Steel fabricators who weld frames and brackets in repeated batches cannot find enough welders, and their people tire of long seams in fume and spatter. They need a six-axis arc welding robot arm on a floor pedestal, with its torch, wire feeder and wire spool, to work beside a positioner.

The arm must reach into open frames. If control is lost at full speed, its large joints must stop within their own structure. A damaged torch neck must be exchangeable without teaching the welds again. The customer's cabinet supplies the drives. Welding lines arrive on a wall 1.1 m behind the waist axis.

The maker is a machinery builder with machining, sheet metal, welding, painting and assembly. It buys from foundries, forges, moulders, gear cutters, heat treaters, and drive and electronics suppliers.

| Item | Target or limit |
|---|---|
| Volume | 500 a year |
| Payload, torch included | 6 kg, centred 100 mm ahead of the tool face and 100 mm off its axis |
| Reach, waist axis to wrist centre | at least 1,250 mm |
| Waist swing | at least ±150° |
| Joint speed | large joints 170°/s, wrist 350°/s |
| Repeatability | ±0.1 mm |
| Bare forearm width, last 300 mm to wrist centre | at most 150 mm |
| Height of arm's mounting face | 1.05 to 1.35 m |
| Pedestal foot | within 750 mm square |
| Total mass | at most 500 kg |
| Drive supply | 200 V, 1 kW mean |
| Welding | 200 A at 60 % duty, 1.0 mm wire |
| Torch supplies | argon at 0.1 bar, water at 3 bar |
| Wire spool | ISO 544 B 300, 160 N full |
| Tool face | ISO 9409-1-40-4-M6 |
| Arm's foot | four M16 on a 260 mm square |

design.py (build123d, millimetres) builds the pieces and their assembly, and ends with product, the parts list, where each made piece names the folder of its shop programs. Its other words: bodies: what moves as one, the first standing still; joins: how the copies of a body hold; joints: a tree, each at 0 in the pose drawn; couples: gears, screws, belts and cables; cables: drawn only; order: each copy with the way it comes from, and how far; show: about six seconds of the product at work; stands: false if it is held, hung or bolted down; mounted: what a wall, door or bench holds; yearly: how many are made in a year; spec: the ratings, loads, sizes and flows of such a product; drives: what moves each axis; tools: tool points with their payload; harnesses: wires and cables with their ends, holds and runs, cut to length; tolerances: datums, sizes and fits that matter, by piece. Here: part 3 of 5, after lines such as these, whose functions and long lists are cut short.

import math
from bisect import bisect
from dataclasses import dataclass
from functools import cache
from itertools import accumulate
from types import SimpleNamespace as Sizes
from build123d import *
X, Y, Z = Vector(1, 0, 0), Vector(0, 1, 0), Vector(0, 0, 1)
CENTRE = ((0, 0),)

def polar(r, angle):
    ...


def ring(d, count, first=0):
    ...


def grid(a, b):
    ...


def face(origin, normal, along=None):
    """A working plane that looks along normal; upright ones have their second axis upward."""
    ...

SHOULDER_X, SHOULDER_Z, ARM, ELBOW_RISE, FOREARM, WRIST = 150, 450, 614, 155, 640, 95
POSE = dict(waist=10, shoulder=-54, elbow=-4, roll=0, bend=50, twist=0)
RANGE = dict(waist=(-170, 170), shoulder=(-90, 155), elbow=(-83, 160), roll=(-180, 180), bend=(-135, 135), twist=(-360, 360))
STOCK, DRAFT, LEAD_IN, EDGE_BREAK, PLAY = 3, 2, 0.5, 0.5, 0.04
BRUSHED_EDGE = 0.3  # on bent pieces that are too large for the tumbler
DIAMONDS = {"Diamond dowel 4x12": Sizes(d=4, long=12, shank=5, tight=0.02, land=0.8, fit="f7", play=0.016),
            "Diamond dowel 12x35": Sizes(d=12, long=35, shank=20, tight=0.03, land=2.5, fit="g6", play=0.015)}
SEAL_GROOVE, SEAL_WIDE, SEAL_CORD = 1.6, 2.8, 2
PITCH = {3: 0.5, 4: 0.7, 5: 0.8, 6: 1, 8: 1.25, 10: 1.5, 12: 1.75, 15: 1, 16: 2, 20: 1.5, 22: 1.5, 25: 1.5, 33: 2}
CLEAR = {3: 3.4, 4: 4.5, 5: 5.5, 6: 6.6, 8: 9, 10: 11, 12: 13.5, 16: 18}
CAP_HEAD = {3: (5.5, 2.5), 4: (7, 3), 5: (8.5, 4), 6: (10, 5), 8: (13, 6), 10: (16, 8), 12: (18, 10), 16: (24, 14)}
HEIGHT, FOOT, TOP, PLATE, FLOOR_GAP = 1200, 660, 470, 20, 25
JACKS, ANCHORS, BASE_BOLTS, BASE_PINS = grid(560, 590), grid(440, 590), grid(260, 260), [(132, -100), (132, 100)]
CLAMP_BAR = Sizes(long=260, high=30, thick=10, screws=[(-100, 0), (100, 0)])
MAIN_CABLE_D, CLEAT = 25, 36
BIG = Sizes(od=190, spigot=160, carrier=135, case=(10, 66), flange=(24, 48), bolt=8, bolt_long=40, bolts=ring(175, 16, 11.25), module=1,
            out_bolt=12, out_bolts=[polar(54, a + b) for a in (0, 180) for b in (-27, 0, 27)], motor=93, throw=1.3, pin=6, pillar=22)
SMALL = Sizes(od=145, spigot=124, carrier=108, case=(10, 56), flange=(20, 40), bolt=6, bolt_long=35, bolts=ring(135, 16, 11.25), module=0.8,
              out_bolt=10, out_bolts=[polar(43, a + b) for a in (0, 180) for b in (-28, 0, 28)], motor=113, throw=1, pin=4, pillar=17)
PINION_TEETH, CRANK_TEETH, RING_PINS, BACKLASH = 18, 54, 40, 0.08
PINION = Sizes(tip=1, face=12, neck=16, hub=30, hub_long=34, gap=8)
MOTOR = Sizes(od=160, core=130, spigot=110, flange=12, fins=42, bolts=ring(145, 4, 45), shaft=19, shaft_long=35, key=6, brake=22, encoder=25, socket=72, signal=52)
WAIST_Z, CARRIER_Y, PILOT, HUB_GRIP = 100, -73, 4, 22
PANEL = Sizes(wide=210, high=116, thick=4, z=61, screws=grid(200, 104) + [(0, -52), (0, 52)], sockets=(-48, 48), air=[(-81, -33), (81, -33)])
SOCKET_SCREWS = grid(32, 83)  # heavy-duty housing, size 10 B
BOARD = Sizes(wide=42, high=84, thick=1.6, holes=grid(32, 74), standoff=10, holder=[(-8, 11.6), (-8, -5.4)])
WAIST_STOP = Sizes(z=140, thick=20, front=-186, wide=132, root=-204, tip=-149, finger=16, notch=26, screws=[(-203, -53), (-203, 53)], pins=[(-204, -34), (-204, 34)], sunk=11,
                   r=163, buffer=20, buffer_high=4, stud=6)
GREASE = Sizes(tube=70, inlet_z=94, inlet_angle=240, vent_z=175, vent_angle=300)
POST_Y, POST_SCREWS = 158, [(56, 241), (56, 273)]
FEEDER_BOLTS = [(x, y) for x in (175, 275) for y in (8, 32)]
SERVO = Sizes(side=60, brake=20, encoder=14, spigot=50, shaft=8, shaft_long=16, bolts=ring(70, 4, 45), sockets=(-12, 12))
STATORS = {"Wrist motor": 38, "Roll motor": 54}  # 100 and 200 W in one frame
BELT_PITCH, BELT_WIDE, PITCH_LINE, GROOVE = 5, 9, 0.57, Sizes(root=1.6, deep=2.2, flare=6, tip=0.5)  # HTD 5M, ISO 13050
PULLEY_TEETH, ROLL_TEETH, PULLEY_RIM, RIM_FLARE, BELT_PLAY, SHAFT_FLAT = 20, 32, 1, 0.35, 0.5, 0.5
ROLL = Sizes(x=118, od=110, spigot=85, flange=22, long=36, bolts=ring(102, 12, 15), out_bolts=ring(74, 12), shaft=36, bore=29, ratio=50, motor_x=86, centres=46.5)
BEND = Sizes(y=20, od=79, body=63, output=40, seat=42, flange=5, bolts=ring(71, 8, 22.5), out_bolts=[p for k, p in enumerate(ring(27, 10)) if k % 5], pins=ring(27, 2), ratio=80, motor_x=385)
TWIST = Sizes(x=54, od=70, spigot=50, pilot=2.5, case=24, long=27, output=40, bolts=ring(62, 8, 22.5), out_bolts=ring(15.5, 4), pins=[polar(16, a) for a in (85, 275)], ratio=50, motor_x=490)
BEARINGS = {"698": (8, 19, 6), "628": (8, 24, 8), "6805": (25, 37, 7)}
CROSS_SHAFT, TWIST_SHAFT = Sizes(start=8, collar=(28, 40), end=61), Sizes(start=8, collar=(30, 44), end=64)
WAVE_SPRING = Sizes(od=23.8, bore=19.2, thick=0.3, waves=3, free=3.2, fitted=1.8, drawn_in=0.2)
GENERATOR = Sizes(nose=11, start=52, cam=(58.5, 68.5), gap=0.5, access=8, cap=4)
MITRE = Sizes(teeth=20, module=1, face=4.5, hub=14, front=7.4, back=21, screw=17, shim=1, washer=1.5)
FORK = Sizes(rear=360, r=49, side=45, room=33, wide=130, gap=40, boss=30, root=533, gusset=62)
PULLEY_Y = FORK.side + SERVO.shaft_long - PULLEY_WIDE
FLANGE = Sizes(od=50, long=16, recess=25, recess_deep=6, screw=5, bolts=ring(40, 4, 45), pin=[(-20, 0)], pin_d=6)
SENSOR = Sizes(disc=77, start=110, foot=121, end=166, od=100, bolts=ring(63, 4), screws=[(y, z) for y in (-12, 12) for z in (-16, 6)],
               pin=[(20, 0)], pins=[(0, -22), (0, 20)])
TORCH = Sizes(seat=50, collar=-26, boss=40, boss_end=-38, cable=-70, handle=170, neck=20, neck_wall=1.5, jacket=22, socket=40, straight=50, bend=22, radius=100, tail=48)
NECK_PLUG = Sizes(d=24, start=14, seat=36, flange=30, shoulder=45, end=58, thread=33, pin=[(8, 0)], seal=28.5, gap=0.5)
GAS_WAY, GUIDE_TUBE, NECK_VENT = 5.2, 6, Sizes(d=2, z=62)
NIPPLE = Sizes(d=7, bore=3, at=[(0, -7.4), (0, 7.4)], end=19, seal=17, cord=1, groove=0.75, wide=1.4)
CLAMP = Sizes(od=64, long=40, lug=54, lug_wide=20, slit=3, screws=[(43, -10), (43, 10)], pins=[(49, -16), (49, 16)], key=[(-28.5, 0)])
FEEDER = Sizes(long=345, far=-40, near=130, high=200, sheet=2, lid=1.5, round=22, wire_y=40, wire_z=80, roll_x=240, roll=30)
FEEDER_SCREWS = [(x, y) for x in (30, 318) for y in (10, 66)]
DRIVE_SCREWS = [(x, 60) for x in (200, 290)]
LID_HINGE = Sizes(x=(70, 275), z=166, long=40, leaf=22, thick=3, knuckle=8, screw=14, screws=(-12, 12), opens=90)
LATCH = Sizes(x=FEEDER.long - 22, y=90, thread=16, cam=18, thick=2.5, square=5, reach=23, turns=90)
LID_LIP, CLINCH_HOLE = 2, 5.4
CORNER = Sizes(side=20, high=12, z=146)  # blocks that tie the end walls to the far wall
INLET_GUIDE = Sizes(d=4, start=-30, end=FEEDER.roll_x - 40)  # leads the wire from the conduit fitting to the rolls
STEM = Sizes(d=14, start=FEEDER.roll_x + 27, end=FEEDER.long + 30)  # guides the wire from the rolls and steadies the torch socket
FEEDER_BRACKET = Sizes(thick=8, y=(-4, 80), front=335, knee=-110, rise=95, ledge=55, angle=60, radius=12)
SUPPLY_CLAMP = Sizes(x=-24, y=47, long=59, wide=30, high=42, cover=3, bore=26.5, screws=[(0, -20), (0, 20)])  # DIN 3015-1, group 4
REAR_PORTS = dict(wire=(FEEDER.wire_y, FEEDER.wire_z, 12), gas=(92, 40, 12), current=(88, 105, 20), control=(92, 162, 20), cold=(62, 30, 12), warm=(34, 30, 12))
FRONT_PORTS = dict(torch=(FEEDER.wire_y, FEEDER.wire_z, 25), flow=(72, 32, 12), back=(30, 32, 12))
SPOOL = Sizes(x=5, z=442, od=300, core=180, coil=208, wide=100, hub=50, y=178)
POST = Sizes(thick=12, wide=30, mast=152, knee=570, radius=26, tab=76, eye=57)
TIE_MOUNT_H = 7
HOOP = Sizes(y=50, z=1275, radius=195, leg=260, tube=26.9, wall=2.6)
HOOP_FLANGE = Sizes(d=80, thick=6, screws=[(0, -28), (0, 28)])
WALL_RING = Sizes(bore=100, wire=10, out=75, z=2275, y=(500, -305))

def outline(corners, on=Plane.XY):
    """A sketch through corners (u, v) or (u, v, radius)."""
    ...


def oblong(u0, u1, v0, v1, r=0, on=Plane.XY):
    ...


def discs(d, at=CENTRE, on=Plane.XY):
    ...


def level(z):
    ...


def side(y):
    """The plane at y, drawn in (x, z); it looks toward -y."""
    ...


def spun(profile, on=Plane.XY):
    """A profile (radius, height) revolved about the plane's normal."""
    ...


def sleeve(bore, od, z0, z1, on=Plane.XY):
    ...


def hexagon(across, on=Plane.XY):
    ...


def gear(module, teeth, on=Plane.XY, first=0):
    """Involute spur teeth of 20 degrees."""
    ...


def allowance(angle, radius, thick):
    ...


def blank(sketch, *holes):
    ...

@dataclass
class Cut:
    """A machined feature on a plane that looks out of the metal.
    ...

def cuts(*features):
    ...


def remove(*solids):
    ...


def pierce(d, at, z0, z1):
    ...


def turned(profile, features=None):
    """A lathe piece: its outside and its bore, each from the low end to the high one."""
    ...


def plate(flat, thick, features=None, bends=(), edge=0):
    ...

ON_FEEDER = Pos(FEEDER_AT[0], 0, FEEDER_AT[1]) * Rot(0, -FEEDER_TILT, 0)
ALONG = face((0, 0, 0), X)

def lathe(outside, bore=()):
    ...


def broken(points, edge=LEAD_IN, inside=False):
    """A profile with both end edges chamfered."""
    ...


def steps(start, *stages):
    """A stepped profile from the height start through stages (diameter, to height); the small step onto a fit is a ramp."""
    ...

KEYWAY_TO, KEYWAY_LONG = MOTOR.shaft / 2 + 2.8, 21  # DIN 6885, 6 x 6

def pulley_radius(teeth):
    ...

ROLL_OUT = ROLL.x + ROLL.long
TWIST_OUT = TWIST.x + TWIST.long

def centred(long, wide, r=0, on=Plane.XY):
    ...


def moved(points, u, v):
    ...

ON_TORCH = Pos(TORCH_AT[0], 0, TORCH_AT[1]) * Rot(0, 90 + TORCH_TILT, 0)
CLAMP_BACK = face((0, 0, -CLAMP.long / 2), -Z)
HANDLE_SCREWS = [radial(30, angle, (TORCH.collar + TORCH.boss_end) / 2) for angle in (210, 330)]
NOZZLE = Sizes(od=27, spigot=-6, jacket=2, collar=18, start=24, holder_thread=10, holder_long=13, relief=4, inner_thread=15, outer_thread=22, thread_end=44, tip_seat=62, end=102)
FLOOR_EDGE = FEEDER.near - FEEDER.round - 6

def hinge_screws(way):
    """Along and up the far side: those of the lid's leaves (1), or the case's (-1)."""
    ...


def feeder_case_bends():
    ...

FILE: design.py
def feeder_case_flat():
    t, bend = FEEDER.sheet, allowance(90, FEEDER.sheet, FEEDER.sheet)
    x0, x1, y0, y1, y2 = 2 * t, FEEDER.long - 2 * t, FEEDER.far + 2 * t, FLOOR_EDGE, FEEDER.near - FEEDER.lid - 3
    up = lambda z: bend + z - 2 * t
    top, sill = up(FEEDER.high - FEEDER.lid), up(LID_HINGE.z - 1)
    end = lambda x, way: [(x - way * t, y0 + t, 1), (x + way * top, y0 + t, 2), (x + way * top, y2, 4), (x + way * up(27), y2, 6), (x + way * up(6), y1)]
    edge = [(x0 + t, y0 - sill, 2), (x1 - t, y0 - sill, 2), *end(x1, 1), *end(x0, -1)[::-1]]
    ports = [hole for x, way, wall in ((x0, -1, REAR_PORTS), (x1, 1, FRONT_PORTS)) for y, z, d in wall.values() for hole in discs(d + 0.5, [(x + way * up(z), y)])]
    inset, cam = t + CORNER.side / 2, x1 + up(FEEDER.high - LATCH.cam)
    corners = [(inset, y0 - up(CORNER.z)), (FEEDER.long - inset, y0 - up(CORNER.z)), (x0 - up(CORNER.z), FEEDER.far + inset), (x1 + up(CORNER.z), FEEDER.far + inset)]
    return blank(outline(edge), *ports, *discs(CLEAR[6], FEEDER_SCREWS + DRIVE_SCREWS), *discs(14, FEEDER_BOLTS), *discs(CLEAR[4], corners),
                 *discs(CLINCH_HOLE, [(x, y0 - up(z)) for x, z in hinge_screws(-1)]), oblong(cam - 4, cam + 0.05, LATCH.y - 17, LATCH.y + 17, 1))


def make_feeder_case():
    return plate(feeder_case_flat(), FEEDER.sheet, bends=feeder_case_bends(), edge=BRUSHED_EDGE)


def lid_stations():
    """Across the lid's blank, from the foot of its side: lower edge, lower bend, upper bend, far bend; and what a tight bend adds outside."""
    t, wide, tight = FEEDER.lid, allowance(90, FEEDER.round, FEEDER.lid), allowance(90, FEEDER.lid, FEEDER.lid)
    gain = 2 * t - tight / 2
    upper = FEEDER.high - FEEDER.round - gain
    return -wide - LID_LIP, -wide / 2, upper, upper + FEEDER.near - FEEDER.far - 2 * gain, gain


def feeder_lid_bends():
    _, lower, upper, far, _ = lid_stations()
    return [((0, far), (FEEDER.long, far), 90, FEEDER.lid), ((FEEDER.long, lower), (0, lower), 90, FEEDER.round), ((0, upper), (FEEDER.long, upper), 90, FEEDER.lid)]


def feeder_lid_flat():
    edge, _, upper, far, gain = lid_stations()
    down = lambda z: far - gain + FEEDER.high - z
    return blank(oblong(0, FEEDER.long, edge, down(LID_HINGE.z + 1), 1), *discs(CLINCH_HOLE, [(x, down(z)) for x, z in hinge_screws(1)]),
                 *discs(LATCH.thread + 0.3, [(LATCH.x, upper - gain + FEEDER.near - LATCH.y)]))


def make_feeder_lid():
    return plate(feeder_lid_flat(), FEEDER.lid, bends=feeder_lid_bends(), edge=BRUSHED_EDGE)


LEDGE_KNEE = FEEDER_BRACKET.knee - FEEDER_BRACKET.rise
BRACKET_BENDS = [((x, FEEDER_BRACKET.y[0]), (x, FEEDER_BRACKET.y[1]), way * FEEDER_BRACKET.angle, FEEDER_BRACKET.radius) for x, way in ((LEDGE_KNEE, -1), (FEEDER_BRACKET.knee, 1))]


def clamp_seat():
    """Where the supply clamp stands on the ledge, behind both bends of the bracket's tail."""
    s = FEEDER_BRACKET
    bend = allowance(s.angle, s.radius, s.thick)
    (run, rise), (upright, across) = polar(s.rise - bend, s.angle), polar(2 * s.radius + s.thick, s.angle)
    return face((s.knee + bend / 2 - run - across + SUPPLY_CLAMP.x, SUPPLY_CLAMP.y, 2 * (s.thick + s.radius) + rise - upright), Z)


FEEDER_BRACKET_JIG = cuts(Cut("tap", "feeder screws", level(FEEDER_BRACKET.thick), 6, FEEDER_BRACKET.thick, FEEDER_SCREWS + DRIVE_SCREWS, through=True),
                          Cut("tap", "clamp screws", clamp_seat(), 6, FEEDER_BRACKET.thick, SUPPLY_CLAMP.screws, through=True))


def feeder_bracket_flat():
    return blank(oblong(LEDGE_KNEE - FEEDER_BRACKET.ledge, FEEDER_BRACKET.front, *FEEDER_BRACKET.y, 5), *discs(CLEAR[6], FEEDER_BOLTS))


def make_feeder_bracket():
    return plate(feeder_bracket_flat(), FEEDER_BRACKET.thick, FEEDER_BRACKET_JIG, BRACKET_BENDS, BRUSHED_EDGE)


POST_BENDS = [((-POST.mast - POST.wide / 2, POST.knee), (-POST.mast + POST.wide / 2, POST.knee), 90, POST.radius)]
POST_JIG = cuts(Cut("drill", "foot screws", level(POST.thick), CLEAR[8], POST.thick + 3, [(-x, z) for x, z in POST_SCREWS], through=True),
                Cut("drill", "spindle screw", level(POST.thick), CLEAR[10], POST.thick + 3, [(-SPOOL.x, SPOOL.z)], through=True))


def spool_post_flat():
    h, foot, (x, z) = POST.wide / 2, POST_SCREWS[0], (SPOOL.x, SPOOL.z)
    edge = [(foot[0] - h, foot[1] - h, 4), (foot[0] + h, foot[1] - h, 4), (foot[0] + h, 345, 30), (x + 42, z - 22, 8), (POST.mast + h, z - 8, 20),
            (POST.mast + h, POST.knee + POST.tab, 6), (POST.mast - h, POST.knee + POST.tab, 6), (POST.mast - h, z + 20, 8), (x - 34, z + 30, 24), (foot[0] - h, 335, 30)]
    return blank(outline([(-c[0], *c[1:]) for c in edge]), *discs(12.5, [(-POST.mast, POST.knee + POST.eye)]))


def make_spool_post():
    return plate(spool_post_flat(), POST.thick, POST_JIG, POST_BENDS, BRUSHED_EDGE)


# ================================================================ guide for the supply package
def make_guide_hoop():
    with BuildPart() as hoop:
        with BuildLine(Plane.XZ) as path:
            leg = Line((-HOOP.radius, 0), (-HOOP.radius, HOOP.leg))
            bow = JernArc(leg @ 1, leg % 1, HOOP.radius, -180)
            Line(bow @ 1, (HOOP.radius, 0))
        with BuildSketch(), Locations((-HOOP.radius, 0)):
            Circle(HOOP.tube / 2)
            Circle(HOOP.tube / 2 - HOOP.wall, mode=Mode.SUBTRACT)
        sweep(path=path.line)
    return hoop.part


def hoop_flange_flat():
    # The middle hole vents the tube
    return blank(*discs(HOOP_FLANGE.d), *discs(CLEAR[8], [*CENTRE, *HOOP_FLANGE.screws]))


def make_hoop_flange():
    return plate(hoop_flange_flat(), HOOP_FLANGE.thick)


# ================================================================ standard parts
def round_part(*profile):
    with BuildPart() as part:
        revolve(outline(list(profile), Plane.XZ), Axis.Z)
    return part.part


def stepped(start, *stages, bore=0):
    return round_part((bore / 2, start), *steps(start, *stages), (bore / 2, stages[-1][1]))


def socketed(part, key, top, deep):
    with BuildPart() as screw:
        add(part)
        extrude(hexagon(key, level(top)), -deep, mode=Mode.SUBTRACT)
    return screw.part


def make_screw(d, long):
    head, key = CAP_HEAD[d]
    return socketed(stepped(-long, (d, 0), (head, d)), key, d, 0.55 * d)


def make_button_screw(d, long):
    return socketed(round_part((0, -long), (d / 2, -long), (d / 2, 0), (0.95 * d, 0), (0.9 * d, 0.2 * d), (0.4 * d, 0.55 * d), (0, 0.55 * d)), 0.62 * d, 0.55 * d, 0.33 * d)


def make_set_screw(d, long):
    return socketed(stepped(-long, (d, 0)), d / 2, 0, 0.4 * long)


def hex_part(across, high, *stages, start=0, bore=0):
    with BuildPart() as part:
        extrude(hexagon(across), high)
        if stages:
            add(stepped(start, *stages))
        if bore:
            pierce(bore, CENTRE, -200, 200)
    return part.part


def make_diamond_dowel(name):
    """The lands lie along x."""
    pin = DIAMONDS[name]
    shank_r = (pin.d + pin.tight) / 2
    with BuildPart() as dowel:
        add(turned(lathe(broken([(shank_r, 0), (shank_r, pin.shank), *steps(pin.shank, (pin.d - pin.play, pin.long))]))))
        with BuildSketch(level(pin.shank)):
            with PolarLocations(0, 2):
                x, y = math.sqrt(pin.d ** 2 - pin.land ** 2) / 2, pin.land / 2
                add(outline([(x, y), (x, pin.d), (-x, pin.d), (-x, y), (0, y + x / 2)]))
        extrude(amount=pin.long, mode=Mode.SUBTRACT)
    return dowel.part


def make_bearing_ring(name, outer):
    bore, od, wide = BEARINGS[name]
    race = bore + 0.32 * (od - bore)
    return stepped(0, (od, wide), bore=race + 0.2) if outer else stepped(0, (race, wide), bore=bore)


def make_wave_spring():
    """As it sits on the bearing's outer ring; its far crests are drawn into the floor of the bore, on which they press"""
    s = WAVE_SPRING
    rise = lambda angle: (s.fitted + s.drawn_in - s.thick) * (1 + math.cos(math.radians(s.waves * angle))) / 2
    with BuildPart() as spring:
        rims = [Edge.make_spline([(*polar(d / 2, a), rise(a)) for a in range(0, 360, 15)], periodic=True) for d in (s.bore, s.od)]
        add(Solid.extrude(Face.make_surface_from_curves(*rims), Z * s.thick))
    return spring.part


def make_o_ring(bore, cord):
    with BuildPart() as seal:
        Torus((bore + cord) / 2, cord / 2)
    return seal.part


def make_grease_tube():
    with BuildPart() as tube:
        add(hex_part(9, GREASE.tube, (6, 0), start=-6, bore=3))
        pierce(6, CENTRE, GREASE.tube - 9, GREASE.tube)
    return tube.part


def make_tie_mount():
    with BuildPart() as mount:
        extrude(centred(14, 20, 2), TIE_MOUNT_H)
        extrude(centred(20, 9, on=level(2)), 3, mode=Mode.SUBTRACT)
        pierce(CLEAR[4], CENTRE, 0, 2)
        pierce(8.4, CENTRE, 2, TIE_MOUNT_H)
    return mount.part


# ================================================================ cycloidal reducers and main motors
DISC_ROOM, DISC_Z, DISC_THICK = (22, 42), (22.05, 32.05), 9.9


def crank_radius(size):
    return size.module * (PINION_TEETH + CRANK_TEETH) / 2


def pin_circle(size):
    return size.carrier + 5


def pillars(size):
    return [polar(size.carrier / 3, a + b) for a in (0, 180) for b in (-24, 24)]


def make_reducer_case(size):
    seat, (low, high) = size.flange[1], DISC_ROOM
    with BuildPart() as case:
        add(stepped(size.case[0], (size.spigot - 2, size.flange[0]), (size.od, seat), (size.spigot - PLAY, seat + 11), (size.carrier + 7, size.case[1]), bore=size.carrier + 0.06))
        remove(sleeve(size.spigot - 2 * SEAL_GROOVE, size.od, seat + 5 - SEAL_WIDE / 2, seat + 5 + SEAL_WIDE / 2))
        # Seat of the lip seal, the races of the angular-contact pair, and the ring of pins between them
        remove(stepped(0, (size.carrier + 10, size.case[0] + 5), (size.carrier + 8.1, low + 0.05), (pin_circle(size), high - 0.05), (size.carrier + 8.1, high + 6.05)))
        extrude(discs(size.pin, ring(pin_circle(size), RING_PINS), level(low + 0.05)), high - low - 0.1)
        pierce(CLEAR[size.bolt], size.bolts, *size.flange)
    return case.part


def make_reducer_seal(size):
    return stepped(size.case[0], (size.carrier + 10, size.case[0] + 5), bore=size.carrier - PLAY)


def make_reducer_carrier(size):
    cranks, (low, high) = ring(2 * crank_radius(size), 2, 90), DISC_ROOM
    with BuildPart() as carrier:
        add(stepped(0, (size.carrier - PLAY, low - 6), (size.carrier + 8, high + 6), (size.carrier - PLAY, size.case[1]), bore=PINION.hub + 4))
        pierce(size.od, CENTRE, low, high)
        extrude(discs(size.pillar, pillars(size), level(low)), high - low)
        pierce(size.module * (CRANK_TEETH + 2) + 2, cranks, 0, PINION.face + 1)
        pierce(18.06, cranks, 0, size.case[1])
        pierce(size.out_bolt, size.out_bolts, 0, 21)
    return carrier.part


def make_reducer_crank(size):
    """Spur gear, shaft and the two eccentrics that drive the lobed discs."""
    with BuildPart() as crank:
        extrude(gear(size.module, CRANK_TEETH, level(2), 90), PINION.face - 2, dir=Z)
        extrude(discs(18, on=level(PINION.face)), size.case[1] - PINION.face - 2)
        for z, x in zip(DISC_Z, (size.throw, -size.throw)):
            extrude(discs(24, [(x, 0)], level(z)), DISC_THICK)
    return crank.part


def make_reducer_disc(size):
    """Cycloidal disc with one lobe fewer than the case has pins."""
    def flank(angle):
        pin, throw = Vector(polar(pin_circle(size) / 2, angle)), Vector(polar(size.throw, RING_PINS * angle))
        return pin - throw - (pin - throw * RING_PINS).normalized() * (size.pin / 2 + 0.12)
    lobe = 360 / (RING_PINS - 1)
    with BuildPart() as disc:
        extrude(Face(Wire([Edge.make_three_point_arc(*(flank(lobe * (k + f)) for f in part)) for k in range(RING_PINS - 1) for part in ((-0.12, 0, 0.12), (0.12, 0.5, 0.88))])), DISC_THICK, dir=Z)
        pierce(24.06, [*CENTRE, *ring(2 * crank_radius(size), 2, 90)], 0, DISC_THICK)
        pierce(size.pillar + 2 * size.throw + 1, pillars(size), 0, DISC_THICK)
    return disc.part


def stator_end(long):
    return long - MOTOR.brake - MOTOR.encoder


def make_motor_stator(long):
    end = stator_end(long)
    with BuildPart() as stator:
        add(stepped(-6, (MOTOR.spigot - PLAY, 0), (MOTOR.od, MOTOR.flange), (MOTOR.core, end), bore=MOTOR.shaft + 1.06))
        with BuildSketch(level(MOTOR.flange)):
            for first in range(0, 360, 90):
                with PolarLocations((MOTOR.od + MOTOR.core) / 4 - 1, 9, first - 32, 72):
                    Rectangle((MOTOR.od - MOTOR.core) / 2 + 1, 4.5)
        extrude(amount=MOTOR.fins - MOTOR.flange)
        extrude(centred(26, 22, 3, face((MOTOR.socket, 0, end - 13), X)), -12)
        remove(sleeve(MOTOR.spigot - 2 * SEAL_GROOVE, MOTOR.od, -3 - SEAL_WIDE / 2, -3 + SEAL_WIDE / 2), sleeve(0, 72, 9.95, end - 7.95))
        pierce(CLEAR[8], MOTOR.bolts, 0, MOTOR.flange)
    return stator.part


def make_motor_rotor(long):
    end = stator_end(long)
    with BuildPart() as rotor:
        add(stepped(-MOTOR.shaft_long, (MOTOR.shaft - 0.02, -7), (MOTOR.shaft + 1, 10), (70, end - 8), (MOTOR.shaft + 1, end + 6), (84, end + 10), (12, long - 15), (56, long - 13)))
        extrude(oblong(5, MOTOR.shaft / 2 + 2.5, -MOTOR.key / 2 + 0.01, MOTOR.key / 2 - 0.01, on=level(-PINION.gap - 1)), 2 - KEYWAY_LONG)
        pierce(6, CENTRE, -MOTOR.shaft_long, 18 - MOTOR.shaft_long)
    return rotor.part


def make_motor_brake():
    r = MOTOR.core / 2 - 1
    return round_part((11, 0), (r, 0), (r, MOTOR.brake, 16), (7, MOTOR.brake), (7, 10.3), (43, 10.3), (43, 5.7), (11, 5.7))


def make_motor_encoder():
    with BuildPart() as encoder:
        add(round_part((7, 0), (47, 0), (45, MOTOR.encoder, 4), (0, MOTOR.encoder), (0, 16), (32, 16), (32, 6), (7, 6)))
        extrude(centred(22, 18, 3, face((MOTOR.signal, 0, 11), X)), -12)
    return encoder.part


# ================================================================ wrist motors, strain-wave units, gears and belts
def servo_slice(z0, z1):
    extrude(centred(SERVO.side, SERVO.side, 5, level(z0)), z1 - z0)


def flat_on_shaft(radius, z0, z1):
    extrude(oblong(radius - SHAFT_FLAT, radius + 1, -radius, radius, on=level(z0)), z1 - z0, mode=Mode.SUBTRACT)


def servo_long(motor):
    return STATORS[motor] + SERVO.brake + SERVO.encoder


def make_servo_stator(motor):
    end = STATORS[motor]
    with BuildPart() as stator:
        servo_slice(0, end)
        extrude(discs(SERVO.spigot), -2.5)
        pierce(SERVO.shaft + 0.06, CENTRE, -3, end)
        pierce(29, CENTRE, 5.95, end - 5.95)
        pierce(4, SERVO.bolts, 0, 9)
    return stator.part


def make_servo_rotor(motor):
    end = STATORS[motor]
    with BuildPart() as rotor:
        add(stepped(-SERVO.shaft_long, (SERVO.shaft - 0.02, 6), (28, end - 6), (SERVO.shaft, end + 6), (40, end + 9), (6, end + 25), (30, end + 26)))
        flat_on_shaft(SERVO.shaft / 2, -SERVO.shaft_long, -4)
    return rotor.part


def make_servo_brake(motor):
    end = STATORS[motor]
    with BuildPart() as brake:
        servo_slice(end, end + SERVO.brake)
        pierce(10, CENTRE, 0, servo_long(motor))
        pierce(42, CENTRE, end + 5.7, end + 9.3)
    return brake.part


def make_servo_encoder(motor):
    end = servo_long(motor)
    with BuildPart() as encoder:
        servo_slice(end - SERVO.encoder, end)
        pierce(36, CENTRE, 0, end - 4)
        extrude(oblong(-22, -6, -21, 21, 1, level(end)), 12)
    return encoder.part


def make_roll_reducer_case():
    with BuildPart() as case:
        add(stepped(ROLL.x - 8, (ROLL.spigot - PLAY, ROLL.x), (ROLL.od, ROLL.x + ROLL.flange), bore=ROLL.shaft + 0.06))
        remove(stepped(ROLL.x - 2.05, (64, ROLL.x + 7.95), (ROLL.spigot + 8.1, ROLL.x + 16.05), (ROLL.spigot + 0.06, ROLL.x + ROLL.flange)))
        pierce(CLEAR[4], ROLL.bolts, ROLL.x, ROLL_OUT)
    return case.part


def make_roll_reducer_output():
    with BuildPart() as output:
        add(stepped(ROLL.x + 8, (ROLL.spigot + 8, ROLL.x + 16), (ROLL.spigot - PLAY, ROLL_OUT), bore=ROLL.shaft + 0.06))
        pierce(4, ROLL.out_bolts, ROLL_OUT - 12, ROLL_OUT)
    return output.part


def make_roll_wave_generator():
    with BuildPart() as generator:
        add(stepped(ROLL.motor_x + 4, (ROLL.shaft - 0.02, ROLL.x - 2), (62, ROLL.x + 7.95), (ROLL.shaft, ROLL_OUT - 2), bore=ROLL.bore))
        flat_on_shaft(ROLL.shaft / 2, ROLL.motor_x, ROLL.motor_x + 18)
    return generator.part


def make_bend_reducer_case():
    with BuildPart() as case:
        add(stepped(BEND.y + 5, (BEND.body - PLAY, BEND.seat), (BEND.od, BEND.seat + BEND.flange), bore=SERVO.shaft + 0.06))
        remove(stepped(BEND.y, (BEND.output + 0.06, BEND.y + 6.95), (52.1, BEND.y + 13.05), (44, BEND.seat + 0.05)))
        pierce(CLEAR[4], BEND.bolts, BEND.seat, BEND.seat + BEND.flange)
    return case.part


def make_bend_reducer_output():
    with BuildPart() as output:
        add(stepped(BEND.y, (BEND.output - PLAY, BEND.y + 7), (52, BEND.y + 13)))
        pierce(4, BEND.out_bolts, BEND.y, BEND.y + 9)
        pierce(4, BEND.pins, BEND.y, BEND.y + 8)
    return output.part


def make_bend_wave_generator():
    with BuildPart() as generator:
        add(stepped(BEND.y + 13.1, (42, BEND.seat), (SERVO.shaft - 0.02, FORK.side + SERVO.shaft_long)))
        flat_on_shaft(SERVO.shaft / 2, PULLEY_Y - 1, FORK.wide)
    return generator.part


def make_twist_reducer_case():
    with BuildPart() as case:
        add(stepped(TWIST.x - 2, (TWIST.spigot - PLAY, TWIST.x), (TWIST.od, TWIST.x + TWIST.case), bore=19))
        remove(stepped(TWIST.x + 3.95, (42.06, TWIST.x + 14.95), (52.1, TWIST.x + 21.05), (TWIST.output + 0.06, TWIST_OUT)))
        pierce(CLEAR[3], TWIST.bolts, TWIST.x, TWIST_OUT)
    return case.part


def make_twist_reducer_output():
    with BuildPart() as output:
        add(stepped(TWIST.x + 15, (52, TWIST.x + 21), (TWIST.output - PLAY, TWIST_OUT)))
        pierce(FLANGE.screw, TWIST.out_bolts, TWIST_OUT - 10, TWIST_OUT)
        pierce(4, TWIST.pins, TWIST_OUT - 6, TWIST_OUT)
        pierce(GENERATOR.access, CENTRE, TWIST.x, TWIST_OUT)
    return output.part


def make_twist_wave_generator():
    """The floor of its bore stands off the shaft's end, so that the end screw clamps its nose and the inner ring against the collar"""
    with BuildPart() as generator:
        add(stepped(GENERATOR.start, (GENERATOR.nose, TWIST.x), (16, GENERATOR.cam[0]), (42, GENERATOR.cam[1]), bore=CLEAR[4]))
        pierce(SERVO.shaft, CENTRE, GENERATOR.start, TWIST.x)
        with BuildSketch(level(TWIST.x)):
            Circle(SERVO.shaft / 2)
            with Locations((SERVO.shaft / 2 - SHAFT_FLAT + 2.01, 0)):
                Rectangle(4, SERVO.shaft, mode=Mode.SUBTRACT)
        extrude(amount=TWIST_SHAFT.end + GENERATOR.gap - TWIST.x, mode=Mode.SUBTRACT)
    return generator.part


def make_mitre_gear():
    """The cone's apex is the origin; the teeth are drawn with straight flanks"""
    m, cone, s = MITRE.module, MITRE.teeth * MITRE.module / math.sqrt(2), math.sqrt(0.5)
    at = lambda along, up: ((along + up * along / cone) * s, (along - up * along / cone) * s)
    toe, heel = at(cone - MITRE.face, -1.25 * m), at(cone, -1.25 * m)
    flank = [(1.0 * m, -1.5 * m), (0.7 * m, 0), (0.27 * m, 0.95 * m)]
    tooth = lambda along: Wire.make_polygon([(at(along, v)[0], u * along / cone, at(along, v)[1]) for u, v in flank + [(-u, v) for u, v in flank[::-1]]])
    with BuildPart() as wheel:
        add(round_part((SERVO.shaft / 2, MITRE.front), (toe[0], MITRE.front), heel, (MITRE.hub / 2, heel[1] + 1.5), (MITRE.hub / 2, MITRE.back), (SERVO.shaft / 2, MITRE.back)))
        with PolarLocations(0, MITRE.teeth):
            add(Solid.make_loft([tooth(cone - MITRE.face + 0.1), tooth(cone - 0.1)], True))
        extrude(discs(3, on=face((0, 0, MITRE.screw), X)), MITRE.hub, mode=Mode.SUBTRACT)
    return wheel.part


def make_belt(centres, teeth):
    """The belt's back, round the motor's pulley at the origin and the driven one along x; its teeth are left off"""
    def loop(grow):
        a, b = pulley_radius(PULLEY_TEETH) + grow, pulley_radius(teeth) + grow
        turn = 90 + math.degrees(math.asin((b - a) / centres))
        small, large = [polar(a, t) for t in (turn, 180, -turn)], moved([polar(b, t) for t in (-turn, 0, turn)], centres, 0)
        return Wire([Edge.make_three_point_arc(*small), Edge.make_line(small[2], large[0]), Edge.make_three_point_arc(*large), Edge.make_line(large[2], small[0])])
    with BuildPart() as belt:
        extrude(Face(loop(1.5), [loop(0.02)]), BELT_WIDE, dir=Z)
    return belt.part


# ================================================================ connectors and fittings
SOCKET_HIGH, PLUG_LONG = 28, 140


def code_key(code, grow=0):
    """The power and signal sockets have their keys in different places, so that neither takes the other's plug."""
    return oblong(19, 21.5 + grow, 16 * code - 2 - grow, 16 * code + 2 + grow)


def make_base_socket(code):
    with BuildPart() as socket:
        extrude(code_key(code), SOCKET_HIGH)
        extrude(centred(43, 93, 4), 4)
        extrude(centred(41, 69, 4), SOCKET_HIGH)
        extrude(centred(34, 64, 2), -12)
        pierce(CLEAR[4], SOCKET_SCREWS, 0, 4)
    return socket.part


def make_base_plug(code):
    with BuildPart() as plug:
        extrude(centred(45, 73, 6, level(SOCKET_HIGH - 10)), 62)
        fillet(plug.edges().group_by(Axis.Z)[-1], 5)
        extrude([centred(41 - PLAY, 69 - PLAY, 4), code_key(code, 0.1)], SOCKET_HIGH, mode=Mode.SUBTRACT)
        add(stepped(80, (36, 92), (42, 122), (34, PLUG_LONG)))
    return plug.part


def make_cable_cleat():
    with BuildPart() as cleat:
        extrude(centred(50, CLAMP_BAR.high, 3), CLEAT)
        extrude(discs(MAIN_CABLE_D, [(0, CLEAT / 2)], side(0)), CLAMP_BAR.high, both=True, mode=Mode.SUBTRACT)
    return cleat.part


def make_supply_clamp():
    with BuildPart() as clamp:
        extrude(centred(SUPPLY_CLAMP.wide, SUPPLY_CLAMP.long, 3), SUPPLY_CLAMP.high + SUPPLY_CLAMP.cover)
        extrude(discs(SUPPLY_CLAMP.bore, [(0, SUPPLY_CLAMP.high / 2)], ALONG), SUPPLY_CLAMP.wide, both=True, mode=Mode.SUBTRACT)
        pierce(CLEAR[6], SUPPLY_CLAMP.screws, 0, 2 * SUPPLY_CLAMP.high)
    return clamp.part


def make_wall_ring():
    r = (WALL_RING.bore + WALL_RING.wire) / 2
    with BuildPart() as hanger:
        add(stepped(-60, (WALL_RING.wire, 0), (40, 3), (8, WALL_RING.out - r)))
        with Locations(face((0, 0, WALL_RING.out), X)):
            Torus(r, WALL_RING.wire / 2)
    return hanger.part


def make_grommet(hole, bore):
    return stepped(-6, (hole, 0), (32, 10), (24, 16), bore=bore)


def make_gland(thread, bore):
    return hex_part(thread + 5, 5, (thread, 0), (thread + 3, 18), start=-9, bore=bore)


def make_bulkhead(thread, out, inside=14, bore=0):
    return hex_part(thread + 5, 5, (thread, 0), (thread + 2, out), start=-inside, bore=bore)


# ================================================================ bought welding gear
def make_crash_sensor():
    with BuildPart() as sensor:
        r = SENSOR.od / 2
        add(round_part((0, SENSOR.start - 3), (9.95, SENSOR.start - 3), (9.95, SENSOR.start), (SENSOR.disc / 2, SENSOR.start), (r - 2, 120), (r - 2, 122), (r - 4, 122), (r - 4, 138), (r, 138), (r, SENSOR.end, 5), (0, SENSOR.end)))
        pierce(CLEAR[6], SENSOR.bolts, SENSOR.start, SENSOR.end)
        # The bolts clamp only the foot, and leave the sprung front plate free
        pierce(12, SENSOR.bolts, SENSOR.foot, SENSOR.end)
        pierce(6, SENSOR.screws, SENSOR.end - 12, SENSOR.end)
        pierce(4, SENSOR.pins, SENSOR.end - 9, SENSOR.end)
        pierce(FLANGE.pin_d, SENSOR.pin, SENSOR.start, SENSOR.start + 9)
    return sensor.part


def make_torch_cable_end():
    """A brass core, insulated in a metal sleeve whose collar is slotted for the clamp's key pin; the hexagon is held while the cable is made off"""
    nipple = stepped(0, (NIPPLE.d - 0.1, NIPPLE.seal - NIPPLE.wide / 2), (NIPPLE.d - 2 * NIPPLE.groove, NIPPLE.seal + NIPPLE.wide / 2), (NIPPLE.d - 0.1, NIPPLE.end))
    with BuildPart() as block:
        add(stepped(TORCH.cable, (24, TORCH.boss_end), (TORCH.boss, TORCH.collar), (60, -CLAMP.long / 2), (TORCH.seat - PLAY, CLAMP.long / 2), (NECK_PLUG.thread, NECK_PLUG.seat)))
        extrude(hexagon(27, level(TORCH.cable + 2)), 12)
        extrude(oblong(-31, CLAMP.key[0][0] + 2.5, -2.01, 2.01, on=CLAMP_BACK), 6, mode=Mode.SUBTRACT)
        floor, r = NECK_PLUG.start - NECK_PLUG.gap, NECK_PLUG.d / 2
        remove(spun([(0, floor), (r, floor), (r, NECK_PLUG.seat - 1.5), (r + LEAD_IN, NECK_PLUG.seat), (0, NECK_PLUG.seat)]))
        with Locations(*NIPPLE.at):
            add(nipple)
        pierce(4.02, NECK_PLUG.pin, NECK_PLUG.start - 6, NECK_PLUG.start)
        pierce(GAS_WAY, CENTRE, TORCH.cable, NECK_PLUG.start)
        pierce(NIPPLE.bore, NIPPLE.at, TORCH.cable, NIPPLE.end)
        for on in HANDLE_SCREWS:
            extrude(discs(4, on=on), -17, mode=Mode.SUBTRACT)
    return block.part


def make_wire_drive():
    """Worm gear motor, feed plate with its wire guides, and the pressure arm with its knob"""
    x, y, z, t = FEEDER.roll_x, FEEDER.wire_y, FEEDER.wire_z, FEEDER.sheet
    with BuildPart() as drive:
        extrude(oblong(x - 52, x + 62, y - 20, y + 28, 3, level(t)), 6)
        extrude(oblong(x - 52, x + 52, t, z + 56, on=side(y - 8)), 12)
        extrude(discs(84, [(x, z - 16)], side(y - 20)), 48)
        add(stepped(x - 165, (58, x - 150), (62, x - 20)).moved(face((0, y - 42, z + 22), X).location))
        for x0 in (x - 50, x + 24):
            extrude(oblong(x0, x0 + 26, z - 13, z + 13, 2, side(y + 13)), 22)
        extrude(oblong(x - 44, x + 48, z + 33, z + 45, 4, side(y + 9)), 18)
        add(stepped(z + 44, (8, z + 62), (22, z + 92)).moved(Pos(x + 38, y, 0)))
        extrude(discs(3, on=face((x - 60, y, z), X)), 120, mode=Mode.SUBTRACT)
        # The plain pressure roll holds the wire down in the feed roll's groove
        extrude(discs(FEEDER.roll, [(x, z + FEEDER.roll / 2 + 0.3)], side(y + 6)), 15)
        extrude(discs(INLET_GUIDE.d + 0.1, on=face((INLET_GUIDE.end, y, z), -X)), 12, mode=Mode.SUBTRACT)
        extrude(discs(STEM.d + 0.05, on=face((STEM.start, y, z), X)), 30, mode=Mode.SUBTRACT)
        extrude(discs(10.06, [(x, z - FEEDER.roll / 2 - 0.3)], side(y)), 40, mode=Mode.SUBTRACT)
        extrude(discs(50, [(x, z - FEEDER.roll / 2 - 0.3)], side(y - 29.95)), 10.1, mode=Mode.SUBTRACT)
        pierce(CLEAR[6], DRIVE_SCREWS, 0, 10)
        pierce(14, FEEDER_BOLTS, 0, 9)
    return drive.part


def make_feed_roll():
    """Worm wheel, shaft and the V-grooved roll for 1.0 wire"""
    r = FEEDER.roll / 2
    return round_part((0, -40), *steps(-40, (48, -30), (10, -6)), (r, -6), (r, -0.5), (r - 0.8, 0), (r, 0.5), *steps(0.6, (2 * r, 6), (16, 13))[1:], (0, 13))


def make_spool_hub():
    """Braked hub with its three-armed basket adapter."""
    with BuildPart() as hub:
        add(stepped(0, (SPOOL.hub + 12, SPOOL.wide - 6), (SPOOL.hub + 4, SPOOL.wide + 4), bore=20.06))
        with BuildSketch(level(8)):
            with PolarLocations(SPOOL.core / 4 + 10, 3, 20):
                Rectangle(SPOOL.core / 2, 12)
            Circle(SPOOL.core / 2 + 0.04, mode=Mode.INTERSECT)
            Circle(20, mode=Mode.SUBTRACT)
        extrude(amount=SPOOL.wide - 16)
    return hub.part


def make_spool_spindle():
    with BuildPart() as spindle:
        start = POST_Y + POST.thick - SPOOL.y
        add(stepped(start, (44, 0), (20, SPOOL.wide + 4)))
        pierce(10, CENTRE, start, start + 22)
    return spindle.part


def make_brake_knob():
    with BuildPart() as knob:
        extrude(discs(26, on=level(SPOOL.wide + 4)), 3)
        extrude(centred(12, 38, 4, level(SPOOL.wide + 5)), 12)
    return knob.part


def make_wire_basket():
    """Basket spool B 300 to ISO 544, with the last layers of its wire."""
    with BuildPart() as basket:
        add(sleeve(SPOOL.core, SPOOL.coil, 3, SPOOL.wide - 3))
        extrude(discs(3, ring(SPOOL.core, 3, 25) + ring(SPOOL.core, 3, 15), level(3)), SPOOL.wide - 6)
        for z in (2, SPOOL.wide - 2):
            add(spun([(SPOOL.od / 2 - 2 + u, z + v, 1.2) for u, v in grid(4, 4)]))
            for u, v in ring(2, 8, 22):
                extrude(discs(3, on=face((u * (SPOOL.core / 2 + 2), v * (SPOOL.core / 2 + 2), z), (u, v, 0))), (SPOOL.od - SPOOL.core) / 2 - 4)
    return basket.part


def make_standoff():
    with BuildPart() as standoff:
        add(hex_part(5.5, BOARD.standoff, (3, 0), start=-PANEL.thick))
        pierce(3, CENTRE, 3, BOARD.standoff)
    return standoff.part

def make_gas_valve():
    with BuildPart() as valve:
        add(make_bulkhead(12, 50))
        extrude(centred(24, 24, 3, level(5)), 28)
        pierce(4, CENTRE, -20, 60)
    return valve.part


def make_corner_block():
    with BuildPart() as block:
        extrude(centred(CORNER.side, CORNER.side, 2), CORNER.high / 2, both=True)
        for axis in (X, Y):
            extrude(discs(4, on=face(axis * 2.5, axis)), CORNER.side, mode=Mode.SUBTRACT)
    return block.part


def make_hinge_leaf(way):
    """The lid's leaf (1) with the friction barrel, or the case's (-1) with the pin and the stop; z is the pin's axis."""
    r, half = LID_HINGE.knuckle / 2, LID_HINGE.long / 2
    stop = r - LID_HINGE.thick
    with BuildPart() as leaf:
        extrude(oblong(*sorted((stop + way * 0.02, way * LID_HINGE.leaf)), -r, -stop), half, both=True)
        if way > 0:
            extrude(discs(2 * r), half / 2 - 0.02, both=True)
            pierce(r + PLAY, CENTRE, -half, half)
        else:
            extrude(oblong(-2 * r, stop - 0.02, -r, r + 3), half, both=True)
            pierce(2 * r + 0.4, CENTRE, -half / 2, half / 2)
            extrude(discs(r), half, both=True)
        extrude(discs(CLEAR[4], [(way * LID_HINGE.screw, z) for z in LID_HINGE.screws], side(0)), r, mode=Mode.SUBTRACT)
    return leaf.part


def make_latch_body():
    with BuildPart() as housing:
        add(stepped(0.05 - LATCH.cam, (LATCH.thread, 0), (20, 3), bore=8.05))
        # The quadrant in which the spindle's vane turns
        extrude(outline([(-1, -1), (7, -1), (7, 7, 7), (-1, 7)], level(0)), 3, mode=Mode.SUBTRACT)
    return housing.part


def make_latch_spindle():
    with BuildPart() as spindle:
        add(stepped(-LATCH.cam, (8, 3.05), (18, 5)))
        extrude(centred(28, 5, 2, level(5)), 10)
        extrude(oblong(0, 6.5, -0.98, 0.98, on=level(0.2)), 3)
        extrude(centred(LATCH.square, LATCH.square, on=level(-LATCH.cam)), 0.2 - LATCH.thick)
        pierce(4, CENTRE, -LATCH.cam - LATCH.thick, 8 - LATCH.cam)
    return spindle.part


def make_latch_cam():
    with BuildPart() as cam:
        extrude(oblong(-6, LATCH.reach, -6, 6, 4, level(-LATCH.cam)), -LATCH.thick)
        extrude(centred(LATCH.square + PLAY, LATCH.square + PLAY), -2 * LATCH.cam, mode=Mode.SUBTRACT)
    return cam.part


TORCH_PLUG_LONG, EURO_THREAD = 232, 33  # Euro central connector, M33 x 2


def make_torch_socket():
    return hex_part(36, 5, (25, 0), (EURO_THREAD, 30), start=-26, bore=STEM.d + 0.05)


def make_torch_plug():
    return round_part((EURO_THREAD / 2, 8), (22, 8), (22, 22), (26, 24), (26, 48), (21, 52), (21, 70), (24, 74), (20, TORCH_PLUG_LONG - 22), (24, TORCH_PLUG_LONG - 20),
                      (24, TORCH_PLUG_LONG - 6), (19, TORCH_PLUG_LONG), (2, TORCH_PLUG_LONG), (2, 30), (EURO_THREAD / 2, 30))


# ================================================================ frames of the links as they stand
WORLD = Location()
IN_BASE = Pos(0, 0, HEIGHT) * Rot(0, 0, 180)
IN_HEAD = IN_BASE * Rot(0, 0, POSE["waist"])
IN_ARM = IN_HEAD * Pos(SHOULDER_X, 0, SHOULDER_Z) * Rot(0, POSE["shoulder"], 0)
IN_ELBOW = IN_ARM * Pos(0, 0, ARM) * Rot(0, -POSE["elbow"], 0)
IN_FOREARM = IN_ELBOW * Pos(0, 0, ELBOW_RISE) * Rot(POSE["roll"], 0, 0)
IN_WRIST = IN_FOREARM * Pos(FOREARM, 0, 0) * Rot(0, POSE["bend"], 0)
IN_TOOL = IN_WRIST * Rot(POSE["twist"], 0, 0)
IN_TORCH, IN_FEEDER = IN_TOOL * ON_TORCH, IN_ELBOW * ON_FEEDER
FLIP = Rot(180, 0, 0)


def point(frame, x=0, y=0, z=0):
    return [round(v, 3) for v in (frame * Pos(x, y, z)).position]


def way(frame, x=0, y=0, z=1):
    return [round(v, 6) for v in ((frame * Pos(x, y, z)).position - frame.position).normalized()]


def moves(frame, *shifts):
    return [[v * Vector(shift).length for v in way(frame, *shift)] for shift in shifts]


def spread(frame, at, z=0, turn=WORLD):
    return [frame * Pos(u, v, z) * turn for u, v in at]


# ================================================================ parts list
BLUE, BLACK = "#0b47b5 paint", "black paint"
PIECES, PLACES, BODIES, JOINS, JOINTS, COUPLES = {}, {}, {"frame": []}, [], [], []
for material, finish, names in (
        ("mild steel S235", "#0a2f86 paint", ["Foot plate", "Top plate", "Top frame", "Column side", "Column end"]),
        ("mild steel S235", BLACK, ["Cable arm", "Cross bar", "Clamp bar", "Guide hoop", "Hoop flange"]),
        ("structural steel S355", BLACK, ["Spool post"]),
        ("structural steel S355", BLUE, ["Waist stop"]),
        ("cast iron", BLUE, ["Base", "Turning head"]),
        ("aluminium A356", BLUE, ["Lower arm", "Elbow housing", "Elbow cover", "Forearm", "Side cover", "Wrist body"]),  # the foundry delivers them heat-treated to T6
        ("aluminium 6061-T6", BLUE, ["Roll hub", "Wrist nose"]),
        ("aluminium 6061-T6", "aluminium", ["Waist adapter", "Pulley", "Roll pulley", "Bearing cap", "Torch bracket", "Torch clamp"]),
        ("steel DC01", BLUE, ["Connector plate", "Duct cover", "Well lid", "Arm cover", "Window lid"]),
        ("steel DC01", "zinc steel", ["Motor plate", "Roll motor bracket"]),
        ("aluminium 5052-H32", BLACK, ["Feeder bracket", "Feeder case"]),
        ("aluminium 5052-H32", "#a5162b paint", ["Feeder lid"]),
        ("case-hardening steel 16MnCr5", "steel", ["Main pinion", "Elbow pinion"]),
        ("alloy steel 42CrMo4", "steel", ["Trunnion", "Cross shaft", "Twist shaft", "Tool flange"]),
        ("steel C45", "blackened steel", ["Shoulder clamp ring", "Elbow clamp ring"]),
        ("acetal (POM)", "white plastic", ["Cable guide", "Loop liner"]),
        ("acetal (POM)", "#2c2a30 plastic", ["Torch handle"]),
        ("phenolic laminate", "#3a2a28 plastic", ["Neck sleeve"]),
        ("phenolic laminate", "#857a78 plastic", ["Insulating disc"]),
        ("polyimide (PI)", "#857a78 plastic", ["Nozzle insulator"]),
        ("brass C360", "brass", ["Torch body", "Tip holder"]),
        ("brass C360", "tin", ["Earth bar"]),
        ("copper", "copper", ["Torch neck", "Guide tube", "Water tube", "Water jacket", "Neck head"]),
        ("copper", "chrome", ["Gas nozzle"]),
        ("FR4", "green plastic", ["Battery board"])):
    PIECES |= {name: {"folder": name.lower().replace(" ", "_"), "material": material, "finish": finish} for name in names}


def threads(d, at, z0, z1, male=False, pitch=None):
    return [{"male": male, "d": d, "pitch": pitch or PITCH[d], "from": [u, v, z0], "to": [u, v, z1]} for u, v in at]


PIECES["Foot plate"]["threads"] = threads(16, JACKS, PLATE, 0)


def buy(name, bought, finish, grams, tapped=(), material="steel"):
    PIECES[name] = {"bought": bought, "finish": finish, "material": material, "grams": grams} | ({"threads": list(tapped)} if tapped else {})


for name, size, unit, grams in (("Main", BIG, "two-stage cycloidal reducer, frame 40, ratio 121, 412 N m, built to the robot maker's interface drawing", (3000, 4100, 330, 760)),
                                ("Elbow", SMALL, "two-stage cycloidal reducer, frame 20, ratio 121, 167 N m, built to the robot maker's interface drawing", (1240, 2000, 230, 480))):
    buy(f"{name} reducer case", unit, "blackened steel", grams[0])
    buy(f"{name} reducer carrier", unit, "steel", grams[1], threads(size.out_bolt, size.out_bolts, 0, 21))
    buy(f"{name} reducer crank", unit, "steel", grams[2])
    buy(f"{name} reducer front disc", unit, "steel", grams[3])
    buy(f"{name} reducer rear disc", unit, "steel", grams[3])
    buy(f"{name} reducer lip seal", unit, "#6b3326 rubber", 30, material="rubber FKM")
for name, unit, grams in (("Shoulder motor", "AC servo motor 200 V 1.2 kW 5.7 N m, 4500 rpm at most, with shaft seal, 24 V brake and 17-bit absolute encoder", (4300, 1700, 1100, 300)),
                          ("Main motor", "AC servo motor 200 V 0.5 kW 2.4 N m, 4500 rpm at most, with shaft seal, 24 V brake and 17-bit absolute encoder", (2900, 1100, 900, 300))):
    buy(f"{name} stator", unit, BLACK, grams[0])
    buy(f"{name} rotor", unit, "steel", grams[1], threads(6, CENTRE, -MOTOR.shaft_long, 18 - MOTOR.shaft_long))
    buy(f"{name} brake", unit, BLACK, grams[2])
    buy(f"{name} encoder", unit, "black plastic", grams[3])
for name, rating, grams in (("Wrist motor", "100 W 0.32 N m", (380, 130)), ("Roll motor", "200 W 0.64 N m", (620, 210))):
    unit = f"flat AC servo motor 200 V {rating}, 6000 rpm at most, with short shaft, 24 V brake and 17-bit absolute encoder"
    buy(f"{name} stator", unit, BLACK, grams[0], threads(4, SERVO.bolts, 0, 9))
    buy(f"{name} rotor", unit, "steel", grams[1])
    buy(f"{name} brake", unit, "aluminium", 190)
    buy(f"{name} encoder", unit, "black plastic", 60)
unit = "hollow-shaft strain wave reducer, size 25, ratio 50, with crossed roller bearing, sealed and greased for life"
buy("Roll reducer case", unit, "blackened steel", 700)
buy("Roll reducer output", unit, "steel", 540, threads(4, ROLL.out_bolts, ROLL_OUT, ROLL_OUT - 12))
buy("Roll wave generator", unit, "steel", 240)
unit = "input-shaft strain wave reducer, size 17, ratio 80, with crossed roller bearing, sealed and greased for life"
buy("Bend reducer case", unit, "blackened steel", 340)
buy("Bend reducer output", unit, "steel", 160, threads(4, BEND.out_bolts, BEND.y, BEND.y + 9))
buy("Bend wave generator", unit, "steel", 90)
unit = "flat strain wave reducer, size 17, ratio 50, with crossed roller bearing, sealed and greased for life"
buy("Twist reducer case", unit, "blackened steel", 370)
buy("Twist reducer output", unit, "steel", 130, threads(FLANGE.screw, TWIST.out_bolts, TWIST_OUT, TWIST_OUT - 10))
buy("Twist wave generator", unit, "steel", 90)
buy("Mitre gear", "hardened mitre bevel gear, module 1, 20 teeth, bore 8", "steel", 14,
    [{"male": False, "d": 3, "pitch": PITCH[3], "from": [MITRE.hub / 2, 0, MITRE.screw], "to": [SERVO.shaft / 2, 0, MITRE.screw]}])
for name, long in (("Roll", 225), ("Bend", 610), ("Twist", 400)):
    buy(f"{name} belt", f"timing belt HTD {long}-5M-9", "black rubber", round(long / 28), material="rubber CR")
for name in BEARINGS:  # sealed and greased for life
    PIECES |= {f"Bearing {name} {part} ring": {"bought": f"BEARING {name}"} for part in ("inner", "outer")}
for name, bought in (("Levelling screw", "ISO4017 M16x70"), ("Anchor stud", "ROD M16x80"), ("Nut M16", "ISO4032 M16"), ("Washer M16", "ISO7089 M16"), ("Dowel", "ISO2338 6x16"),
                     ("Dowel 4x12", "ISO2338 4x12"), ("Dowel 6x20", "ISO2338 6x20"), ("Dowel 12x35", "ISO2338 12x35"),
                     ("Washer M4", "ISO7089 M4"), ("Washer M6", "ISO7089 M6"), ("Earth stud", "ISO4762 M5x8"), ("Clinch nut", "CLINCH M4")):
    PIECES[name] = {"bought": bought}
for (name, pin), grams in zip(DIAMONDS.items(), (1, 26)):
    buy(name, f"hardened diamond dowel pin {pin.d} x {pin.long}, shank r6 x {pin.shank}, head {pin.fit} with lands of {pin.land}", "steel", grams)
buy("Grease nipple", "grease nipple DIN 71412 A M6", "zinc steel", 3, threads(6, CENTRE, 0, -6, True))
buy("Grease tube", "grease nipple extension M6 x 70, hexagon 9", "zinc steel", 28, threads(6, CENTRE, 0, -6, True) + threads(6, CENTRE, GREASE.tube, GREASE.tube - 9))
buy("Grease plug", "screw plug M6 with sealing ring", "zinc steel", 3, threads(6, CENTRE, 0, -6, True))
buy("Buffer", "polyurethane stop buffer 28 x 15, 90 Shore A, with M8 stud", "black rubber", 22, threads(8, CENTRE, 0, -10, True))
buy("Waist buffer", "rubber stop pad 20 x 4 with M6 stud", "black rubber", 6, threads(6, CENTRE, 0, -WAIST_STOP.stud, True))
buy("Sealing cap", "steel sealing cap 8 x 4 with a 0.6 rubber skin", "black rubber", 0.3, material="rubber NBR")
buy("Waist seal", "axial lip seal 271 x 279 x 6, greased", "black rubber", 21, material="rubber NBR")
buy("End washer", "hardened washer 4.3 x 11 x 1.5", "steel", 0.95)
buy("Shim", "shim ring 8 x 11, chosen from 0.8 to 1.2 in steps of 0.05 to set the mitre gears' backlash", "steel", 0.35)
buy("Wave spring", f"ball bearing preload wave spring for a 24 bore, {WAVE_SPRING.thick} thick, {WAVE_SPRING.waves} waves, free height {WAVE_SPRING.free}, 33 N/mm", "blackened steel", 0.4, material="spring steel")
PIECES["Wave spring"]["flexible"] = True
buy("Slide tape", "self-adhesive nylon slide tape 140 x 0.5", "white plastic", 43, material="PA6")
buy("Tie mount", "screw-on cable tie mount 20 x 14", "white plastic", 2, material="PA6")
buy("Standoff", "hexagon spacer M3 x 10, male and female", "brass", 2, threads(3, CENTRE, 0, -PANEL.thick, True) + threads(3, CENTRE, BOARD.standoff, 3), "brass")
for name, insert in (("Base", "power insert 400 V: 3 contacts 40 A, 8 of 16 A, 21 of 10 A and a leading earth contact, pins on the robot"),
                     ("Signal", "signal insert: 42 contacts 10 A, pins on the cable, hood bonded to the screen")):
    buy(f"{name} socket", f"keyed heavy-duty bulkhead socket, size 10 B, {insert}", "#9a9694 paint", 160, material="aluminium")
    buy(f"{name} plug", f"keyed heavy-duty hood plug with lever and EMC gland, size 10 B, {insert}", "#9a9694 paint", 300, material="aluminium")
buy("Air inlet", "bulkhead union M16 x 1.5 for an air hose, with its blanking plug", "red plastic", 40, threads(16, CENTRE, 0, -12, True, 1.5))
buy("Gland M25", "split cable gland M25, closed round a cable that has its plugs on", "black plastic", 18, threads(25, CENTRE, 0, -9, True), "PA6")
buy("Toothed washer", "toothed lock washer 5.3 x 10", "zinc steel", 0.25)
buy("Spacer", "spacer sleeve 14 x 8.4 x 36", "zinc steel", 28)
buy("Cable cleat", "split clamp body DIN 3015, group 3, for 25 across", "black plastic", 26, material="PP")
buy("Supply clamp", "split clamp body DIN 3015, group 4, for 26.9 across, with its cover plate", "black plastic", 70, material="PP")
buy("Wall ring", "hose ring 100 with a stud that is bonded into the wall", "zinc steel", 280)
buy("Wall screw", "concrete screw 8 x 60 with hexagon head", "zinc steel", 30)
buy("Grommet", "slit push-in grommet for a 25 hole and a 7 cable", "black rubber", 6, material="rubber")
buy("Neck grommet", "slit push-in grommet for a 20 hole and a 9 cable", "black rubber", 6, material="rubber")
for d, grams in ((12, 2.5), (16, 3.5), (20, 6), (25, 9)):
    buy(f"Lock nut M{d}", f"lock nut M{d} x 1.5", "zinc steel", grams, threads(d, CENTRE, 0, 4, pitch=1.5))
for name, bought, d, finish, grams in (("Water coupling", "quick coupling for cooling water", 12, "brass", 30),
                                       ("Gas valve", "solenoid gas valve 24 V 6 W", 12, "brass", 120), ("Current socket", "insulated welding current panel socket 50-70, 400 A", 20, "black plastic", 90),
                                       ("Control socket", "panel socket with an M20 shank, 12 contacts", 20, "black plastic", 35)):
    buy(name, bought, finish, grams, threads(d, CENTRE, 0, -14, True, 1.5), "brass")
# The welding wire is live from the spool to the tip: hub, conduit fittings, feed plate and torch socket insulate it from the arm
buy("Conduit fitting", "insulated quick coupling for wire conduit", "zinc steel", 30, threads(12, CENTRE, 0, -18, True, 1.5), "brass")
buy("Torch socket", "Euro central torch socket, insulated", "brass", 220, threads(25, CENTRE, 0, -14, True) + threads(EURO_THREAD, CENTRE, 5, 30, True), "brass")
buy("Guide stem", "guide stem 14 for a Euro socket, with a capillary for 1.0 wire", "brass", 135, material="brass")
buy("Corner block", "corner block 20 x 20 x 12 with two M4 threads", "aluminium", 12,
    [{"male": False, "d": 4, "pitch": PITCH[4], "from": list(axis * CORNER.side / 2), "to": list(axis * 2.5)} for axis in (X, Y)], "aluminium")
buy("Torch plug", "Euro central torch plug with collar nut and support sleeve", "#2c2a30 plastic", 350, threads(EURO_THREAD, CENTRE, 8, 30), "PA6")
buy("Torch cable end", "end block of a water-cooled robot torch cable 300 A for exchange necks, with insulated clamp sleeve, two water nipples, and control leads", "#2c2a30 paint", 620,
    threads(NECK_PLUG.thread, CENTRE, CLAMP.long / 2, NECK_PLUG.seat, True)
    + [{"male": False, "d": 4, "pitch": PITCH[4], "from": list(on.offset(-10).origin), "to": list(on.offset(-17).origin)} for on in HANDLE_SCREWS], "brass")
buy("Inlet guide", "wire guide tube 4 x 2", "white plastic", 2.5, material="PA6")
unit = "friction hinge 44 x 40, 0.8 N m, with a stop at 90 degrees"
buy("Hinge case leaf", unit, "black plastic", 34, material="zinc")
buy("Hinge lid leaf", unit, "black plastic", 20, material="zinc")
unit = "quarter-turn cam latch M16 with wing knob and detent spring"
buy("Latch body", unit, "black plastic", 24, threads(LATCH.thread, CENTRE, 0, -14, True, 1.5), "zinc")
buy("Latch spindle", unit, "black plastic", 19, threads(4, CENTRE, 0.2 - LATCH.cam - LATCH.thick, 8 - LATCH.cam), "zinc")
buy("Latch cam", "flat cam 23 for a quarter-turn latch, with a square hole", "zinc steel", 6)
buy("Crash sensor", "torch crash sensor, 24 V break contact", "#a39a96 paint", 850, threads(6, SENSOR.screws, SENSOR.end, SENSOR.end - 12), "aluminium")
buy("Crash sensor boot", "torch crash sensor, 24 V break contact", "black rubber", 20, material="rubber")
buy("Contact tip", "contact tip M6 x 45 for 1.0 wire", "copper", 16, threads(6, CENTRE, NOZZLE.tip_seat, NOZZLE.tip_seat - 7, True), "copper")
buy("Neck jacket", "silicone insulating hose 20 x 1, for 200 C", "#9c6f68 rubber", 9, material="silicone")
buy("Wire drive", "wire drive unit with worm gear motor 42 V 90 W, encoder, insulating feed plate and sprung pressure arm", "aluminium", 2300)
buy("Feed roll", "wire drive unit with worm gear motor 42 V 90 W, encoder, insulating feed plate and sprung pressure arm", "steel", 180)
unit = "braked spool hub 50 with basket adapter"
buy("Spool spindle", unit, "black plastic", 260, threads(10, CENTRE, POST_Y + POST.thick - SPOOL.y, POST_Y + POST.thick - SPOOL.y + 22))
buy("Spool hub", unit, "black plastic", 380, material="PA6")
buy("Brake knob", unit, "red plastic", 12, material="PA6")
buy("Wire basket", "basket spool B 300 with 1.0 coppered welding wire, part used", "copper", 4000)


# ================================================================ places, joints and order of assembly
def put(name, body, *places):
    """Adds copies of a piece to a body, and gives their names."""
    own = PLACES.setdefault(name, [])
    names = [f"{name}-{len(own) + k + 1}" for k in range(len(places))]
    own.extend(places)
    BODIES.setdefault(body, []).extend(names)
    return names


def place_of(copy):
    name, _, number = copy.rpartition("-")
    return PLACES[name][int(number) - 1]


def fit(names, coming=None, travel=60):
    """A step of the order; the copies come along their own z unless told otherwise."""
    return {"put": names, "from": coming or way(place_of(names[0])), "travel": travel}


def singly(stage):
    return [stage | {"put": [name]} for name in stage["put"]]


def built(name, stages, coming=None, travel=100, path=None):
    """A group that is built aside, and the step that fits it."""
    return [{"group": name, "steps": stages}, {"put": [f"@{name}"], **({"path": path} if path else {"from": coming, "travel": travel} if coming else {})}]


def screws(d, long, body, places, kind="Screw"):
    """Those of the drives, and all set screws, go in with medium threadlocker."""
    name = f"{kind} M{d}x{long}"
    PIECES[name] = {"bought": f"{ {'Screw': 'ISO4762', 'Button screw': 'ISO7380', 'Set screw': 'ISO4026'}[kind]} M{d}x{long}"}
    return fit(put(name, body, *places), travel=long + 2)


def o_ring(seat, body, *places, groove=SEAL_GROOVE, cord=SEAL_CORD):
    name = f"O-ring {seat}"
    PIECES[name] = {"bought": f"ORING {seat - 2 * groove:g}x{cord}"}
    return fit(put(name, body, *places), travel=30)


def tie_mount(body, place):
    return [fit(put("Tie mount", body, place), travel=10), screws(4, 8, body, [place * Pos(0, 0, 2)], "Button screw")]


def bulkhead(name, d, wall, body, place):
    return [fit(put(name, body, place), travel=50), fit(put(f"Lock nut M{d}", body, place * Pos(0, 0, -wall) * FLIP), travel=30)]


def dowels(name, body, into, seat, frame, deep):
    """Dowels pressed so deep into the reamed holes of a piece."""
    pins = put(name, body, *seat.places(-deep, frame))
    join("press", *((pin, into) for pin in pins))
    return fit(pins, travel=deep + 4)


def locating_dowels(size, body, into, seat, frame, deep, piloted=False):
    """A round and a diamond dowel, or two diamond ones beside a pilot; the lands stand square to the line from whichever centres the joint."""
    centre, pins = Vector((CENTRE if piloted else seat.at)[0]), []
    for at, place in zip(seat.at, seat.places(-deep, frame)):
        line = Vector(at) - centre
        pins += put(f"{'Diamond dowel' if line.length else 'Dowel'} {size}", body, place * Rot(0, 0, math.degrees(math.atan2(-line.X, line.Y))))
    join("press", *((pin, into) for pin in pins))
    return fit(pins, travel=deep + 4)


def bearing(name, inner_body, outer_body, place):
    return put(f"Bearing {name} inner ring", inner_body, place) + put(f"Bearing {name} outer ring", outer_body, place)


def hinge(name, on, moves, frame, axis=(0, 0, 1), **more):
    limits = {"range": [end - POSE[name] for end in RANGE[name]]} if name in RANGE else {}
    JOINTS.append({"name": name, "type": "hinge", "on": on, "moves": moves, "at": point(frame), "axis": way(frame, *axis), **limits, **more})


def join(how, *pairs):
    JOINS.extend([a, b, how] for a, b in pairs)


hinge("waist", "frame", "head", IN_HEAD * Pos(0, 0, WAIST_Z + 30))
hinge("shoulder", "head", "lower arm", IN_ARM * Pos(0, CARRIER_Y + 30, 0), (0, 1, 0))
hinge("elbow", "lower arm", "elbow housing", IN_ELBOW * Pos(0, CARRIER_Y + 30, 0), (0, -1, 0))
hinge("roll", "elbow housing", "forearm", IN_FOREARM * Pos(ROLL.x + 12, 0, 0), (1, 0, 0))
hinge("bend", "forearm", "wrist", IN_WRIST, (0, 1, 0))
hinge("twist", "wrist", "tool", IN_TOOL * Pos(TWIST.x + 18, 0, 0), (1, 0, 0))
